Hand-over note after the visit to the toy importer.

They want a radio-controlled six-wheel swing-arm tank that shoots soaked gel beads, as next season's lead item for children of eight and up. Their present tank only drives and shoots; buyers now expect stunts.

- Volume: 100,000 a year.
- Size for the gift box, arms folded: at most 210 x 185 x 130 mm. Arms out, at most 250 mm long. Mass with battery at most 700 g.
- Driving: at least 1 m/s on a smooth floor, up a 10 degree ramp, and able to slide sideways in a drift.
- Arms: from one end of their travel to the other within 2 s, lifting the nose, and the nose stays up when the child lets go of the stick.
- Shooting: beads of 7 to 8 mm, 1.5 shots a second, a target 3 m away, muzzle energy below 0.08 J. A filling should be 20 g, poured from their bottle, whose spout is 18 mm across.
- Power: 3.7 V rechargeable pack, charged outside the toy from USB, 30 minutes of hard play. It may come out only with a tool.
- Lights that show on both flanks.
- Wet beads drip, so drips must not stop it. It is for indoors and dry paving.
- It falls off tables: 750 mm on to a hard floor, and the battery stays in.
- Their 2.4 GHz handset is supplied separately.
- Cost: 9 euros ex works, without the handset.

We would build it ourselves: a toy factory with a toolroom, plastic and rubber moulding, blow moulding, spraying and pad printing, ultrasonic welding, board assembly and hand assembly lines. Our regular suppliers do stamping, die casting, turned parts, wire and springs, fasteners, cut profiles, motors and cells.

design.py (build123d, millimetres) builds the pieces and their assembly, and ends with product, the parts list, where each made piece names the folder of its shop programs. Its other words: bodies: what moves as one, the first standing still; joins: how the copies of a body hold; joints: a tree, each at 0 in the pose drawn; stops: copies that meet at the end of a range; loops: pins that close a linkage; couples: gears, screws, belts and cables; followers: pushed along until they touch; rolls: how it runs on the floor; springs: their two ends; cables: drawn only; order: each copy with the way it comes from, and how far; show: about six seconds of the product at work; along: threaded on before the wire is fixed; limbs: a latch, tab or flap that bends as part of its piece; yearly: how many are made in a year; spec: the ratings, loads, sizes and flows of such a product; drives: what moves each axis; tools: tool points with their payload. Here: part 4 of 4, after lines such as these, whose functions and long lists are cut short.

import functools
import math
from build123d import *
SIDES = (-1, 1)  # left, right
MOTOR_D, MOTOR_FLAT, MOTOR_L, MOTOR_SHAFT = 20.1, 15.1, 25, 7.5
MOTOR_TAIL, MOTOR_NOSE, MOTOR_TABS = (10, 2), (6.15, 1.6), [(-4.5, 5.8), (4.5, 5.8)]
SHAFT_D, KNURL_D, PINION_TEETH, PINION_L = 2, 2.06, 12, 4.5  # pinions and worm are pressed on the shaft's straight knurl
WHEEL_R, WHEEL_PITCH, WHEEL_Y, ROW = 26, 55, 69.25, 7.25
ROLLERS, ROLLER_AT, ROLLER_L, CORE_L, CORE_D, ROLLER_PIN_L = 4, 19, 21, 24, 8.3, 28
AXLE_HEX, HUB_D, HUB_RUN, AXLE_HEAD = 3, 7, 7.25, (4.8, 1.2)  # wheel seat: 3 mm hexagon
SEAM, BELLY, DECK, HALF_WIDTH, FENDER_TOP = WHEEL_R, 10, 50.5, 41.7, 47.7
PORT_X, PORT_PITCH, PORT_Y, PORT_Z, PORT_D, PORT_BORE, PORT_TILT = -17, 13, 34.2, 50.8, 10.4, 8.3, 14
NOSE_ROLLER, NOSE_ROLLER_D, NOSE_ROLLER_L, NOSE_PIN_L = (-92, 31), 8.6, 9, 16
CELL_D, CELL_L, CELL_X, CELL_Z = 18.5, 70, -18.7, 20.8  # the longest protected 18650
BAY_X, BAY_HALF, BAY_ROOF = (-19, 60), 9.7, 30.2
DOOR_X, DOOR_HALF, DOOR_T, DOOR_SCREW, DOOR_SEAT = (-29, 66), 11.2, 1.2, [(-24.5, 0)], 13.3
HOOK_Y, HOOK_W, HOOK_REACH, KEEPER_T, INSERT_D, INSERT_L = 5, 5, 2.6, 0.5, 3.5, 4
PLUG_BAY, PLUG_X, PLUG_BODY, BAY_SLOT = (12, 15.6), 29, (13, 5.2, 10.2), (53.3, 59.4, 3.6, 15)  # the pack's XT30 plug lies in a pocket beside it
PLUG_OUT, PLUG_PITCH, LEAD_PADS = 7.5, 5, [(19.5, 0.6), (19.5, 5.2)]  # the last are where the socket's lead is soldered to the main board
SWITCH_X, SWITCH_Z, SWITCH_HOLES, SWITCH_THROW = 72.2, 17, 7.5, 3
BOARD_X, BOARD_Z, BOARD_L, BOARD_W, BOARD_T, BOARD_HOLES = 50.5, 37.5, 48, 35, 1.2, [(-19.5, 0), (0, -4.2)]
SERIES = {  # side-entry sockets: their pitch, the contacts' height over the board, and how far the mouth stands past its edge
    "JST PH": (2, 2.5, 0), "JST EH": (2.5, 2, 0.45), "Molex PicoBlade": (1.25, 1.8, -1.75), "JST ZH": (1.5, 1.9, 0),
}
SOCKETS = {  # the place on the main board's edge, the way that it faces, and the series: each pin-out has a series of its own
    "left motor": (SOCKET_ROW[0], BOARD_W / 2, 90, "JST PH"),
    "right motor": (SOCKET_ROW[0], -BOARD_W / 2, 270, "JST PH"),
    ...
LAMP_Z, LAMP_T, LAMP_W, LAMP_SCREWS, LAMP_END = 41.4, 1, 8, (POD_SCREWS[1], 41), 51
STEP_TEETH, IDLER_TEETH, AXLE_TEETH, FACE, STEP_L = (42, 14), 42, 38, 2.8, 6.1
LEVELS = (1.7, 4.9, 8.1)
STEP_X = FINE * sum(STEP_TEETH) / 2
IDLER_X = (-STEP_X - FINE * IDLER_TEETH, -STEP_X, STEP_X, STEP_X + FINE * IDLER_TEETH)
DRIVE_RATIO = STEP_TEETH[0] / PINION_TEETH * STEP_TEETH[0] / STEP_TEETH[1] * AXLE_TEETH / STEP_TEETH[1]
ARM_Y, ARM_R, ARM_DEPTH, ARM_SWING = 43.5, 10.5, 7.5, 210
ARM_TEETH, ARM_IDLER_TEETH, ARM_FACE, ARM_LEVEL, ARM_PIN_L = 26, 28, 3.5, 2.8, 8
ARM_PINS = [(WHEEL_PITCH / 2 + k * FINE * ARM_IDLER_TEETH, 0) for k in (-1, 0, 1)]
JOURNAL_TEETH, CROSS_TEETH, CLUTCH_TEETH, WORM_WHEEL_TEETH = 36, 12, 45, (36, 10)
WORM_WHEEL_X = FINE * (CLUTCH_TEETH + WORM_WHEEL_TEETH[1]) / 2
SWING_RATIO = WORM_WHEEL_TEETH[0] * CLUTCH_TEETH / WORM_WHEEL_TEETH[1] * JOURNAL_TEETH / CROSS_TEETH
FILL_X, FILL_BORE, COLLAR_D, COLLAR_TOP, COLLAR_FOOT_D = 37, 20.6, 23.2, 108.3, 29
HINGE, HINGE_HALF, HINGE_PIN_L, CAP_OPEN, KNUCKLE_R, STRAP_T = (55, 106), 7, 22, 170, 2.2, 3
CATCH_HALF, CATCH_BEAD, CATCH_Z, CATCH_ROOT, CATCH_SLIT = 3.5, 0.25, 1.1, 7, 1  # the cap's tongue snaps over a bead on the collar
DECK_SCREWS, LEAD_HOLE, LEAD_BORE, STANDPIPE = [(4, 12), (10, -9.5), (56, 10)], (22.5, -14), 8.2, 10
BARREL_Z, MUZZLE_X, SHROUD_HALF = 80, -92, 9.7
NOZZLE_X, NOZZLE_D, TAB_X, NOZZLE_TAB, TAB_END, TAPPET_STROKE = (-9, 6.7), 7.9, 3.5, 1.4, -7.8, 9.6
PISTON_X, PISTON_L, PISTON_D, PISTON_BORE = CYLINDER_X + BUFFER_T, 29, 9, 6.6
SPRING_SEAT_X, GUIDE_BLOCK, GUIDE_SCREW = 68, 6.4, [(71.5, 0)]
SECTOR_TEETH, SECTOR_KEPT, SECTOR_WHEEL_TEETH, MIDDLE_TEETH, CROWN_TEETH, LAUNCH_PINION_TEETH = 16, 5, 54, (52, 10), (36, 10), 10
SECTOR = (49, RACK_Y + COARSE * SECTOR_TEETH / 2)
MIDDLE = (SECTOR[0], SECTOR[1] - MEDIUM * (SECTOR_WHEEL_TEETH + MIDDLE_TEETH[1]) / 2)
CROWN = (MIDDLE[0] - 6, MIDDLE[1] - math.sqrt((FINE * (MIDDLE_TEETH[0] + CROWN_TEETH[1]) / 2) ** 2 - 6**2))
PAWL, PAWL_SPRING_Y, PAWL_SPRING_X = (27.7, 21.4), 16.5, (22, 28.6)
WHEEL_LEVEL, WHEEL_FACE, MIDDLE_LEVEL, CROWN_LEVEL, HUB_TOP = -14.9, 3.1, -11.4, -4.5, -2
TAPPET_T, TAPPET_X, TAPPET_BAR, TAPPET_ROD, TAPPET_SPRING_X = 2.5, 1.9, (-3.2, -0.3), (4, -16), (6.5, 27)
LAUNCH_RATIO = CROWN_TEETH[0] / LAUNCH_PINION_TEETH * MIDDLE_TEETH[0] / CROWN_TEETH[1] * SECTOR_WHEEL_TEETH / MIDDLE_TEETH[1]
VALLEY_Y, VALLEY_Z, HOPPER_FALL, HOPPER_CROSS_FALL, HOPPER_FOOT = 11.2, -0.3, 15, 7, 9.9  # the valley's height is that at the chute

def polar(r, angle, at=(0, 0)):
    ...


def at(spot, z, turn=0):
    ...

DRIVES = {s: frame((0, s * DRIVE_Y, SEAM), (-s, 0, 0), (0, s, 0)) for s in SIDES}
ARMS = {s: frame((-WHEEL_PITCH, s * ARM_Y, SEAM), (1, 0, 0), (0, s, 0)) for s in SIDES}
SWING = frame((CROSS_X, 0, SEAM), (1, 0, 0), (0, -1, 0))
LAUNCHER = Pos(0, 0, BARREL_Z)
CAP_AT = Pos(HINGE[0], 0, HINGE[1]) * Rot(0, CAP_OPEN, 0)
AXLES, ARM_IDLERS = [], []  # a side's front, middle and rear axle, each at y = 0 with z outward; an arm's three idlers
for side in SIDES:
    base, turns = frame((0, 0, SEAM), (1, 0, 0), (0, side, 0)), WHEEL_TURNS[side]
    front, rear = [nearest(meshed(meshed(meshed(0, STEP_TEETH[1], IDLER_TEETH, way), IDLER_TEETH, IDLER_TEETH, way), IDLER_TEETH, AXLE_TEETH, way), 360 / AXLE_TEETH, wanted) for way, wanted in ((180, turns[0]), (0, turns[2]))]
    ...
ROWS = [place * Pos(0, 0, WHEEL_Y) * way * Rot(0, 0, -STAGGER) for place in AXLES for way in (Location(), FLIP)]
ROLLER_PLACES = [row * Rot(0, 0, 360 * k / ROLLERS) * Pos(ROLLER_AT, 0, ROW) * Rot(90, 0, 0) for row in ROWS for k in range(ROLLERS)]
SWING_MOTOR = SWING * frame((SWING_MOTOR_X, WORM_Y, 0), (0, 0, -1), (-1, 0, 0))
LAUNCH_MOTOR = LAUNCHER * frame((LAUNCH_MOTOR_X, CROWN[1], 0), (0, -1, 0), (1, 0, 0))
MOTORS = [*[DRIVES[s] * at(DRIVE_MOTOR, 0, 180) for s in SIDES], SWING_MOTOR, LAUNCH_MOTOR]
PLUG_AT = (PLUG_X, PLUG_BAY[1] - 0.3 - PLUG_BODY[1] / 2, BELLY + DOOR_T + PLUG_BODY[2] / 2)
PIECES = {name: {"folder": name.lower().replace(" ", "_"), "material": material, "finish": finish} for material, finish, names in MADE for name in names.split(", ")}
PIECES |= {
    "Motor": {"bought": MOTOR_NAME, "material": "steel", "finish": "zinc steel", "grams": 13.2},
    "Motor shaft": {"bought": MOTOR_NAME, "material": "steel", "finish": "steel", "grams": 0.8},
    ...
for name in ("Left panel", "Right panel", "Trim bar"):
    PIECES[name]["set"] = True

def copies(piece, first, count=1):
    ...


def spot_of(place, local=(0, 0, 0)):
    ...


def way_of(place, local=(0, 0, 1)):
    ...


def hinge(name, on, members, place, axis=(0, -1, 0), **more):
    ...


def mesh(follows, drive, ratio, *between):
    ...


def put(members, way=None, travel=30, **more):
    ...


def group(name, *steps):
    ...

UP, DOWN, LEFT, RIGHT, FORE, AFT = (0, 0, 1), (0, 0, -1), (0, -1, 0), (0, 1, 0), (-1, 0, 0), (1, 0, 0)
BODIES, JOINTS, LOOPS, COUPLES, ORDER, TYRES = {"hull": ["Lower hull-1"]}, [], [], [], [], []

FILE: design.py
for n, (s, side) in enumerate(zip(SIDES, ("left", "right"))):
    out, inward, unit = (0, s, 0), (0, -s, 0), DRIVES[s]
    steps, idlers, arm_idlers = copies("Step gear", 2 * n + 1, 2), copies("Idler", 4 * n + 1, 4), copies("Arm idler", 3 * n + 1, 3)
    axle_gears, long_axles, arm_gears = copies("Axle gear", 2 * n + 1, 2), copies("Long axle", 2 * n + 1, 2), copies("Arm gear", 2 * n + 1, 2)
    arm_pins, arm_screws = copies("Arm pin", 3 * n + 1, 3), copies("Short screw", 3 * n + 1, 3)
    one = lambda piece: f"{piece}-{n + 1}"
    hinge(f"{side} arm", "hull", [one("Arm case"), one("Arm cover"), one("Journal gear"), *arm_pins, *arm_screws], ARMS[s], range=[0, ARM_SWING])
    on_axle = {"front": [axle_gears[0], long_axles[0]], "middle": [one("Tip axle"), arm_gears[1]], "rear": [axle_gears[1], long_axles[1], one("Rear bush")]}
    for k, (where, members) in enumerate(on_axle.items()):
        w, wheel = 3 * n + k, f"{side} {where} wheel"
        rows = [*copies("Wheel frame", 2 * w + 1, 2), *copies("Wheel plate", 2 * w + 1, 2), *copies("Roller pin", 8 * w + 1, 8), *copies("Bracket screw", 8 * w + 1, 8)]
        hinge(wheel, f"{side} arm" if where == "middle" else "hull", [*members, *rows, f"Wheel screw-{w + 1}"], AXLES[w] * Pos(0, 0, WHEEL_Y))
        if where != "middle":
            TYRES.append([wheel, *copies("Roller sleeve", 8 * w + 1, 8)])
        for row in (2 * w, 2 * w + 1):
            face, rollers = way_of(ROWS[row]), range(ROLLERS * row + 1, ROLLERS * row + ROLLERS + 1)
            for r in rollers:
                place = ROLLER_PLACES[r - 1]
                hinge(f"roller {r}", wheel, [f"Roller core-{r}", f"Roller sleeve-{r}"], place, way_of(place))
                ORDER.append(group(f"roller {r}", put(f"Roller core-{r}"), put(f"Roller sleeve-{r}", way_of(place)), put(f"Roller pin-{r}", way_of(place))))
            ORDER.append(group(f"row {row + 1}", put(f"Wheel frame-{row + 1}"), *[put(f"@roller {r}", face, 15) for r in rollers], put(f"Wheel plate-{row + 1}", face, 15), put(copies("Bracket screw", ROLLERS * row + 1, ROLLERS), face, 12)))

    hinge(f"{side} sun", f"{side} arm", arm_gears[:1], ARMS[s] * Pos(0, 0, ARM_LEVEL))  # the front axle's hexagon keys this gear
    LOOPS.append({"between": [f"{side} front wheel", f"{side} sun"], "at": spot_of(AXLES[3 * n], (AXLE_HEX / 2, 0, ARM_Y + ARM_LEVEL + ARM_FACE)), "axis": out})
    hinge(f"{side} rotor", "hull", [one("Motor shaft"), one("Motor pinion")], MOTORS[n])
    hinge(f"{side} first step", "hull", steps[:1], unit * Pos(STEP_X, 0, LEVELS[0]))
    hinge(f"{side} second step", "hull", steps[1:], unit * Pos(0, 0, LEVELS[1]))
    for k, x in enumerate(IDLER_X):
        hinge(f"{side} idler {k + 1}", "hull", [idlers[k]], unit * Pos(x, 0, LEVELS[2]))
    for k, spot in enumerate(ARM_PINS):
        hinge(f"{side} arm idler {k + 1}", f"{side} arm", [arm_idlers[k]], ARMS[s] * at(spot, ARM_LEVEL))
    rear_first = [(f"{side} idler {k + 1}", idlers[k], IDLER_TEETH) for k in range(4)][::s]
    train = [(f"{side} rear wheel", axle_gears[1], AXLE_TEETH), *rear_first[:2], (f"{side} second step", steps[1], STEP_TEETH[1]), *rear_first[2:], (f"{side} front wheel", axle_gears[0], AXLE_TEETH)]
    reduction = [(f"{side} second step", steps[1], STEP_TEETH[0]), (f"{side} first step", steps[0], STEP_TEETH[1])], [(f"{side} first step", steps[0], STEP_TEETH[0]), (f"{side} rotor", one("Motor pinion"), PINION_TEETH)]
    in_arm = [(f"{side} sun", arm_gears[0], ARM_TEETH), *[(f"{side} arm idler {k + 1}", arm_idlers[k], ARM_IDLER_TEETH) for k in range(3)], (f"{side} middle wheel", arm_gears[1], ARM_TEETH)]
    for chain in (train, *reduction, in_arm):
        for (drive, driver, z1), (follows, follower, z2) in zip(chain, chain[1:]):
            mesh(follows, drive, -z1 / z2, follower, driver)

    ORDER += [
        group(f"{side} arm", put(one("Arm case")), put(arm_pins, out, 15), put(arm_gears, out, 20), put(arm_idlers[::2], out, 15), put(arm_idlers[1], out, 15), put(one("Arm cover"), out, 20), put(arm_screws, out, 12), put(one("Tip axle"), inward, 40)),
        *[group(f"{side} axle {k + 1}", put(axle_gears[k]), put(long_axles[k], inward, 60)) for k in range(2)],
        group(
            f"{side} drive", put(one("Drive plate")), put([one("Motor"), one("Motor shaft")], inward, 20), put(one("Motor pinion"), out, 15), put(copies("Drive pin", 5 * n + 1, 5), out, 20),
            put(steps[0], out, 20), put(steps[1], out, 20), put(idlers[1:3], out, 20), put(idlers[::3], out, 20), *[put(f"@{side} axle {k + 1}", out, 20) for k in range(2)], put(one("Drive case"), out, 65),
            put(copies("Screw", 4 * n + 1, 4), inward, 12), put(one("Rear bush"), out, 40), put(one("Rear sleeve"), out, 50), put(one("Journal gear"), out, 50), put(f"@{side} arm", out, 50),
        ),
    ]

hinge("cross shaft", "hull", ["Cross shaft-1", "Cross pinion-1", "Cross pinion-2", "Clutch gear-1", "Clutch dog-1", "Clutch spring-1", "Clutch shim-1"], SWING)
hinge("worm wheel", "hull", ["Worm wheel-1"], SWING * Pos(WORM_WHEEL_X, 0))
hinge("swing rotor", "hull", ["Motor shaft-3", "Worm-1"], SWING_MOTOR, FORE)
mesh("cross shaft", "left arm", -JOURNAL_TEETH / CROSS_TEETH, "Cross pinion-1", "Journal gear-1")
mesh("right arm", "cross shaft", -CROSS_TEETH / JOURNAL_TEETH, "Journal gear-2", "Cross pinion-2")
mesh("worm wheel", "cross shaft", -CLUTCH_TEETH / WORM_WHEEL_TEETH[1], "Worm wheel-1", "Clutch gear-1")
mesh("swing rotor", "worm wheel", -WORM_WHEEL_TEETH[0], "Worm-1", "Worm wheel-1")

hinge("sector", "hull", ["Sector wheel-1", "Sector-1"], LAUNCHER * at(SECTOR, 0), UP)
hinge("middle gear", "hull", ["Middle gear-1"], LAUNCHER * at(MIDDLE, MIDDLE_LEVEL), UP)
hinge("crown gear", "hull", ["Crown gear-1"], LAUNCHER * at(CROWN, CROWN_LEVEL), UP)
hinge("launcher rotor", "hull", ["Motor shaft-4", "Launcher pinion-1"], LAUNCH_MOTOR, AFT)
hinge("pawl", "hull", ["Pawl-1"], LAUNCHER * at(PAWL, WHEEL_LEVEL), UP, range=[-8, 1])
mesh("middle gear", "sector", -SECTOR_WHEEL_TEETH / MIDDLE_TEETH[1], "Middle gear-1", "Sector wheel-1")
mesh("crown gear", "middle gear", -MIDDLE_TEETH[0] / CROWN_TEETH[1], "Crown gear-1", "Middle gear-1")
mesh("launcher rotor", "crown gear", -CROWN_TEETH[0] / LAUNCH_PINION_TEETH, "Launcher pinion-1", "Crown gear-1")
hinge("cap", "hull", ["Cap-1"], Pos(HINGE[0], 0, HINGE[1]), LEFT, range=[0, CAP_OPEN], holds_by=["Hinge ring-1", "Cap-1"])  # open at 0
hinge("nose roller", "hull", ["Nose roller-1"], Pos(NOSE_ROLLER[0], 0, NOSE_ROLLER[1]))
BODIES |= {"piston": ["Piston-1", "Piston seal-1"], "tappet": ["Tappet-1", "Nozzle-1"], "switch": ["Switch knob-1"]}
JOINTS += [
    {"name": "piston", "type": "slide", "on": "hull", "moves": "piston", "at": [PISTON_X, 0, BARREL_Z], "axis": AFT, "range": [0, SPRING_SEAT_X - PISTON_X - PISTON_L - 0.1]},
    {"name": "tappet", "type": "slide", "on": "hull", "moves": "tappet", "at": [TAB_X, 0, BARREL_Z], "axis": AFT, "range": [0, TAPPET_STROKE + 0.2]},
    {"name": "switch", "type": "slide", "on": "hull", "moves": "switch", "at": [SWITCH_X, 0, SWITCH_Z], "axis": RIGHT, "range": [0, SWITCH_THROW], "holds_by": ["Switch knob-1", "Switch-1"]},  # on at 0
]

ORDER += [
    group("cross shaft", put("Cross shaft-1"), put("Clutch dog-1", LEFT, 50), put("Clutch gear-1", RIGHT, 60), put("Clutch spring-1", RIGHT, 50), put("Clutch shim-1", RIGHT, 40)),
    group("reduction", put("@cross shaft"), put("Worm wheel-1", AFT, 12)),  # the shim lies under the worm wheel, and the clutch gear over it
    group("swing motor", put(["Motor-3", "Motor shaft-3"]), put("Worm-1", FORE, 15)),
    group(
        "swing gearbox", put("Swing case-1"), put("Worm wheel pin-1", LEFT, 25), put("@reduction", LEFT, 60), put("@swing motor", LEFT, 25), put("Swing cover-1", LEFT, 50),
        put(copies("Long screw", 1, 3), LEFT, 25),
    ),
    group("breech", put("Breech-1"), put("Breech rubber-1", FORE, 15), put("Inner barrel-1", FORE, 15)),
    group("air unit", put("Cylinder-1"), put("Buffer-1", AFT, 30), put("@piston", AFT, 30), put("Nozzle-1", FORE, 20), put("@breech", FORE, 20)),
    group("tappet", put("Tappet-1"), put("Tappet spring-1", AFT, 25)),
    group("pawl", put("Pawl-1"), put("Pawl spring-1", FORE, 10)),
    group("launcher motor", put(["Motor-4", "Motor shaft-4"]), put("Launcher pinion-1", AFT, 12)),
    group(
        "launcher", put("Launcher tray-1"), put(copies("Launcher pin", 1, 4), UP), put("@tappet", UP), put("Sector wheel-1", UP), put("Middle gear-1", UP), put("Crown gear-1", UP), put("@pawl", UP),
        put("Sector-1", UP, 12), put("@launcher motor", UP, 20), put("@air unit", UP, 20), put("Launcher lid-1", UP, 20), put(copies("Short screw", 15, 4), UP, 15),
        put("Main spring-1", AFT, 60), put("Spring guide-1", AFT, 35), put("Guide screw-1", UP, 15),
        put("Left shroud-1", LEFT, 20), put("Right shroud-1", RIGHT, 20), put(copies("Shroud screw", 1, 2), RIGHT, 15),
    ),
    group("dome", put("Turret dome-1"), put(["Left panel-1", "Right panel-1"], UP, 20), put(copies("Trim bar", 1, 2), UP, 20), put("Cap-1", UP, 15), put(copies("Hinge ring", 1, 2), UP, 8), put("Hinge pin-1", LEFT, 30)),
    group("turret", put("Turret bowl-1"), put("@launcher", UP, 45), put(copies("Screw", 22, 3), DOWN, 12), put("Hopper-1", UP, 20), put("@dome", UP, 30), put(copies("Screw", 15, 4), DOWN, 35)),
    group(
        "top", put("Upper hull-1"), put("Nose roller-1", FORE, 15), put("Nose pin-1", LEFT, 20), put(["Left pod-1", "Right pod-1"], UP, 15), put(copies("Short screw", 7, 2), DOWN, 25), put(copies("Lens strip", 1, 2), DOWN, 30), put(copies("Lamp board", 1, 2), DOWN, 25),
        put([*copies("Pod screw", 1, 2), *copies("Short screw", 9, 2)], DOWN, 30), put("@turret", UP, 20), put(copies("Screw", 19, 3), DOWN, 35),
    ),
    put("Lower hull-1"), put("Door insert-1", DOWN, 10), put(["Switch-1", "Switch knob-1"], UP, 35), put(copies("Short screw", 13, 2), UP, 30),
    group("gearboxes", put("@swing gearbox"), put("@left drive", LEFT, 40), put("@right drive", RIGHT, 40), put("Cross pinion-1", LEFT, 15), put("Cross pinion-2", RIGHT, 15)),
    put("@gearboxes", UP, 40),
    put("Main board-1", UP, 20), put(copies("Short screw", 11, 2), UP, 20), put("@top", UP, 40), put(copies("Screw", 9, 6), DOWN, 45),
    put("Battery-1", DOWN, 25), put(["Battery plug-1", "Battery socket-1"], DOWN, 15), put("Door keeper-1", DOWN, 8),
    put("Battery door-1", turn={"at": [DOOR_X[1], 0, BELLY], "axis": LEFT, "angle": 15}, path=[[0.7 - HOOK_REACH, 0, -0.2], [0, 0, -10]]), put("Door screw-1", DOWN, 12),
]
ORDER.insert(0, group("piston", put("Piston-1"), put("Piston seal-1", FORE, 8)))
for w, place in enumerate(AXLES):
    ORDER += [put(name, way_of(place), 30) for name in (f"@row {2 * w + 2}", f"@row {2 * w + 1}", f"Wheel screw-{w + 1}")]

JOINS = [
    *[[f"Roller sleeve-{k + 1}", f"Roller core-{k + 1}", "overmould"] for k in range(len(ROLLER_PLACES))],
    *[[name, f"Motor shaft-{k}", "press"] for k, name in enumerate(("Motor pinion-1", "Motor pinion-2", "Worm-1", "Launcher pinion-1"), 1)],
    *[[a, b, "press"] for k in (1, 2) for a, b in ((f"Motor-{k}", f"Drive plate-{k}"), (f"Cross pinion-{k}", "Cross shaft-1"))],
    *[[name, "Turret dome-1", "stake"] for name in ("Left panel-1", "Right panel-1", *copies("Trim bar", 1, 2))],
    ["Hinge pin-1", "Turret dome-1", "press"], ["Nose pin-1", "Upper hull-1", "press"], ["Inner barrel-1", "Breech-1", "press"],
    ["Buffer-1", "Cylinder-1", "press"], ["Door insert-1", "Lower hull-1", "press"],
]


def spring(copy, fixed, moving, a, b):
    return {"copy": copy, "from": [fixed, list(a)], "to": [moving, list(b)]}


SPRINGS = [
    spring("Main spring-1", "hull", "piston", (SPRING_SEAT_X, 0, BARREL_Z), (PISTON_X + 2, 0, BARREL_Z)),
    spring("Tappet spring-1", "hull", "tappet", *[(x, TAPPET_ROD[0], BARREL_Z + TAPPET_ROD[1]) for x in TAPPET_SPRING_X[::-1]]),
    spring("Pawl spring-1", "hull", "pawl", *[(x, PAWL_SPRING_Y, BARREL_Z + WHEEL_LEVEL + 1.5) for x in PAWL_SPRING_X]),
]


def wire(d, finish, *corners):
    """A wire along straight runs between corners, which it rounds with a radius of 3.6 diameters."""
    spots = [Vector(corner) for corner in corners]
    ways = [(b - a).normalized() for a, b in zip(spots, spots[1:])]
    through = [(spots[0], ways[0])]
    for corner, before, after in zip(spots[1:], ways, ways[1:]):
        reach = 3.6 * d * math.tan(math.radians(before.get_angle(after)) / 2)
        through += [(corner - before * reach, before), (corner + after * reach, after)]
    return {"d": d, "finish": finish, "through": [["hull", list(spot), list(way)] for spot, way in [*through, (spots[-1], ways[-1])]]}


def plug(socket, k, out):
    """The last corner of a wire, `out` before a socket of the main board, and its end in the plug's k-th contact."""
    x, y, way, series = SOCKETS[socket]
    pitch, height, proud = SERIES[series]
    edge = polar((k - 0.5) * pitch, way + 90, (BOARD_X + x, y))
    return [(*polar(reach, way, edge), BOARD_Z + BOARD_T + height) for reach in (out, proud)]


WIRE_D, SUPPLY_WIRE_D, LAMP_WIRE_D, CHANNEL_Y, RISER_X, PLUG_Z = 1, 1.3, 0.8, -14.6, 24.4, BOARD_Z + BOARD_T + SERIES["JST PH"][1]
CABLES = []

# Rail BAT, 3.7 V, 6.5 A at the most: Battery-1, 1500 mAh, through its protection board, the XT30 pair and 20 AWG wire to J1 and the 8 A fuse F1.
# Rail VBAT, 3.7 V, 6.5 A at the most, behind the MOSFET Q3. Switch-1 (J2) carries only the regulator's 30 mA, behind the PTC F6; it works Q3 through Q4, and cuts all drives.
# Motor-1 (left wheels) hangs on the 6 A bridge Q5/Q6 at J3, Motor-2 (right wheels) on Q7/Q8 at J4, Motor-3 (arms) on Q9/Q10 at J5, Motor-4 (launcher) on Q1 at J6,
# and the lamp boards, 50 mA each, on Q2 at J7 and J8. A motor takes up to 0.6 A running and 1.6 A stalled, on 24 AWG wire.
# No lead fits a socket of another pin-out: the bridges have JST PH (2 A), the launcher JST EH (3 A), the lamps Molex PicoBlade and the switch JST ZH (1 A, 28 AWG).
# Each motor has a PTC of its own (F2 to F5), which holds 0.6 A and opens within seconds of a stall.
# Rail +3V0, 30 mA, from U5: the radio and controller. The tank has no encoders, sensors or electric brakes, and no wire crosses a joint.
# The leads of the launcher and the lamps each lie in a loop, so that they can be plugged while the upper hull is lifted.
for k, finish in enumerate(("red rubber", "black rubber")):
    lane, tabs = 1.2 * (k - 0.5), [Vector(spot_of(motor, (*MOTOR_TABS[k], -MOTOR_L - 2))) for motor in MOTORS]
    (x, y, z), ends = tabs[0], plug("left motor", k, 8 + lane)
    CABLES.append(wire(WIRE_D, finish, (x, y, z), (x, 13 - lane, z), (RISER_X + lane, 16, PLUG_Z), (RISER_X + lane, ends[0][1], PLUG_Z), *ends))
    (x, y, z), ends, low = tabs[1], plug("right motor", k, 6 + lane), 25.3
    CABLES.append(wire(WIRE_D, finish, (x, y, z), (x, CHANNEL_Y + lane, z), (x, CHANNEL_Y + lane, low), (RISER_X - 0.6, CHANNEL_Y + lane, low), (RISER_X - 0.6, CHANNEL_Y + lane, PLUG_Z), (RISER_X - 0.6, ends[0][1], PLUG_Z), *ends))
    (x, y, z), ends, low = tabs[2], plug("swing motor", k, 8.4 + lane), 23.5
    x += 0.4
    CABLES.append(wire(WIRE_D, finish, (x, y, z), (x, y, low + lane), (x, CHANNEL_Y + lane, low + lane), (RISER_X + 0.6, CHANNEL_Y + lane, low + lane), (RISER_X + 0.6, CHANNEL_Y + lane, PLUG_Z), (RISER_X + 0.6, ends[0][1], PLUG_Z), *ends))
    (x, y, z), ends, floor, crest = tabs[3], plug("launcher motor", k, 9.5 + lane), DECK + 4.5, DECK + STANDPIPE + 3.6
    drop, side = (LEAD_HOLE[0] + 1.6 + lane, LEAD_HOLE[1] + lane), -22 - lane
    CABLES.append(wire(WIRE_D, finish, (x, y, z), (-1.7, y, z), (-1.7, side + 1.7, floor), (8, side, floor), (34 + lane, side, floor), (34 + lane, side, crest), (*drop, crest), (*drop, 45), (drop[0], ends[0][1], 43.5), *ends))
    (x, y, z), (cell_y, cell_z), (pad_x, pad_y) = PLUG_AT, polar(CELL_D / 2, 40 + 14 * k, (0, CELL_Z)), LEAD_PADS[k]
    z, turn, riser, over, under = z - PLUG_PITCH * (k - 0.5), PLUG_BAY[0] + 4.5 - 2 * k, BAY_SLOT[0] + 1.2, BAY_ROOF - 1.8, BAY_ROOF + 2.5
    CABLES.append(wire(SUPPLY_WIRE_D, finish, (CELL_X + CELL_L - 1, cell_y, cell_z), (x + 12, 11.6 - 1.6 * k, over), (turn, 11.6 - 1.6 * k, over), (turn, y, z), (x - PLUG_OUT, y, z)))
    CABLES.append(wire(SUPPLY_WIRE_D, finish, (x + PLUG_BODY[0], y, z), (riser + 1.4 * k, y, z), (riser + 1.4 * k, 8 + 3 * k, under), (BOARD_X + pad_x, pad_y, under), (BOARD_X + pad_x, pad_y, BOARD_Z)))
    ends, y = plug("switch", k, 6), 3 * (k - 1)
    CABLES.append(wire(WIRE_D, "red rubber", (SWITCH_X, y, SWITCH_Z + 7.5), (SWITCH_X, y, SWITCH_Z + 12), (ends[0][0], ends[0][1], SWITCH_Z + 12), *ends))
    for s, socket in zip(SIDES, ("left lamps", "right lamps")):
        ends, y, z, over = plug(socket, 1 - k, 5), s * PORT_Y + 0.5 - k, LAMP_Z + LAMP_T + 1.4, 0.8 + k
        CABLES.append(wire(LAMP_WIRE_D, finish, (LAMP_END - 0.6, y, z), (64, y, z + over), (64, s * 27.4, z + over), (44, s * 27.4, z + over), (44, s * 21.4, z + over), (ends[0][0], s * 21.4, z + over - 2.4), ends[1]))

# The 130 motor gives 2.4 mN m for each ampere over 0.17: 1 mN m running, 3.4 mN m stalled. The spur trains keep 75% of that, the worm train 30%.
MOTOR_RATED, MOTOR_STALL, MOTOR_SPEED = 0.001, 0.0034, 14000 * 6


def drive(joint, k, ratio, kept, **more):
    return {"joint": joint, "by": [f"Motor-{k}", f"Motor shaft-{k}"], "rated": MOTOR_RATED * ratio * kept, "peak": MOTOR_STALL * ratio * kept, "speed": MOTOR_SPEED / ratio, **more}


CATCH_BOX = [[FILL_X - HINGE[0] - x, s * (CATCH_HALF + CATCH_SLIT / 2), z] for x, s, z in ((COLLAR_D, -1, -1), (CATCH_ROOT, 1, 9))]

product = {
    "name": "Six-wheel swing-arm gel-bead tank",
    "yearly": 100000,
    "pieces": PIECES,
    "bodies": BODIES,
    "joins": JOINS,
    "joints": JOINTS,
    "loops": LOOPS,
    "couples": COUPLES,
    "followers": [
        {"joint": "piston", "between": ["Piston-1", "Sector-1"], "toward": -1},
        {"joint": "tappet", "between": ["Tappet-1", "Sector wheel-1"], "toward": -1},
        {"joint": "pawl", "between": ["Pawl-1", "Sector wheel-1"], "toward": 1},
        {"joint": "catch", "between": ["Cap-1", "Turret dome-1"], "toward": -1},
    ],
    "limbs": [{"name": "catch", "of": "Cap-1", "box": CATCH_BOX, "at": spot_of(CAP_AT, (CATCH_BOX[1][0], 0, 5.4)), "axis": RIGHT, "range": [0, 7]}],
    "stops": [
        *[{"joint": f"{side} arm", "at": angle, "between": [f"Journal gear-{k + 1}", "Lower hull-1"]} for k, side in enumerate(("left", "right")) for angle in (0, ARM_SWING)],
        *[{"joint": "cap", "at": angle, "between": ["Cap-1", "Turret dome-1"]} for angle in (0, CAP_OPEN)],
        {"joint": "piston", "at": 0, "between": ["Piston-1", "Buffer-1"]},
        {"joint": "tappet", "at": 0, "between": ["Nozzle-1", "Breech rubber-1"]},
    ],
    "springs": SPRINGS,
    "drives": [
        drive("left rear wheel", 1, DRIVE_RATIO, 0.75),
        drive("right rear wheel", 2, DRIVE_RATIO, 0.75),
        drive("left arm", 3, SWING_RATIO, 0.3, peak=0.35),  # the clutch slips at the peak; the worm holds the arms without power
        drive("sector", 4, LAUNCH_RATIO, 0.75),
    ],
    "tools": [{"on": "Hopper-1", "at": [FILL_X, 0, BARREL_Z + HOPPER_FOOT + 2], "payload_kg": 0.02}],
    "rolls": {"along": FORE, "wheels": TYRES},
    "cables": CABLES,
    "order": ORDER,
    "show": [
        {"move": {"cap": CAP_OPEN}, "seconds": 0.7},
        {"light": True, "seconds": 0.3},
        {"move": {"roll": 150, "left arm": 0}, "seconds": 1.2},
        {"move": {"left arm": 180}, "seconds": 1.6},
        {"move": {"sector": 720}, "seconds": 1.2, "steady": True},
        {"move": {"left arm": 0}, "seconds": 1.6},
    ],
    "spec": {"grams": 540, "size": [190, 160, None], "volts": 3.7},
}
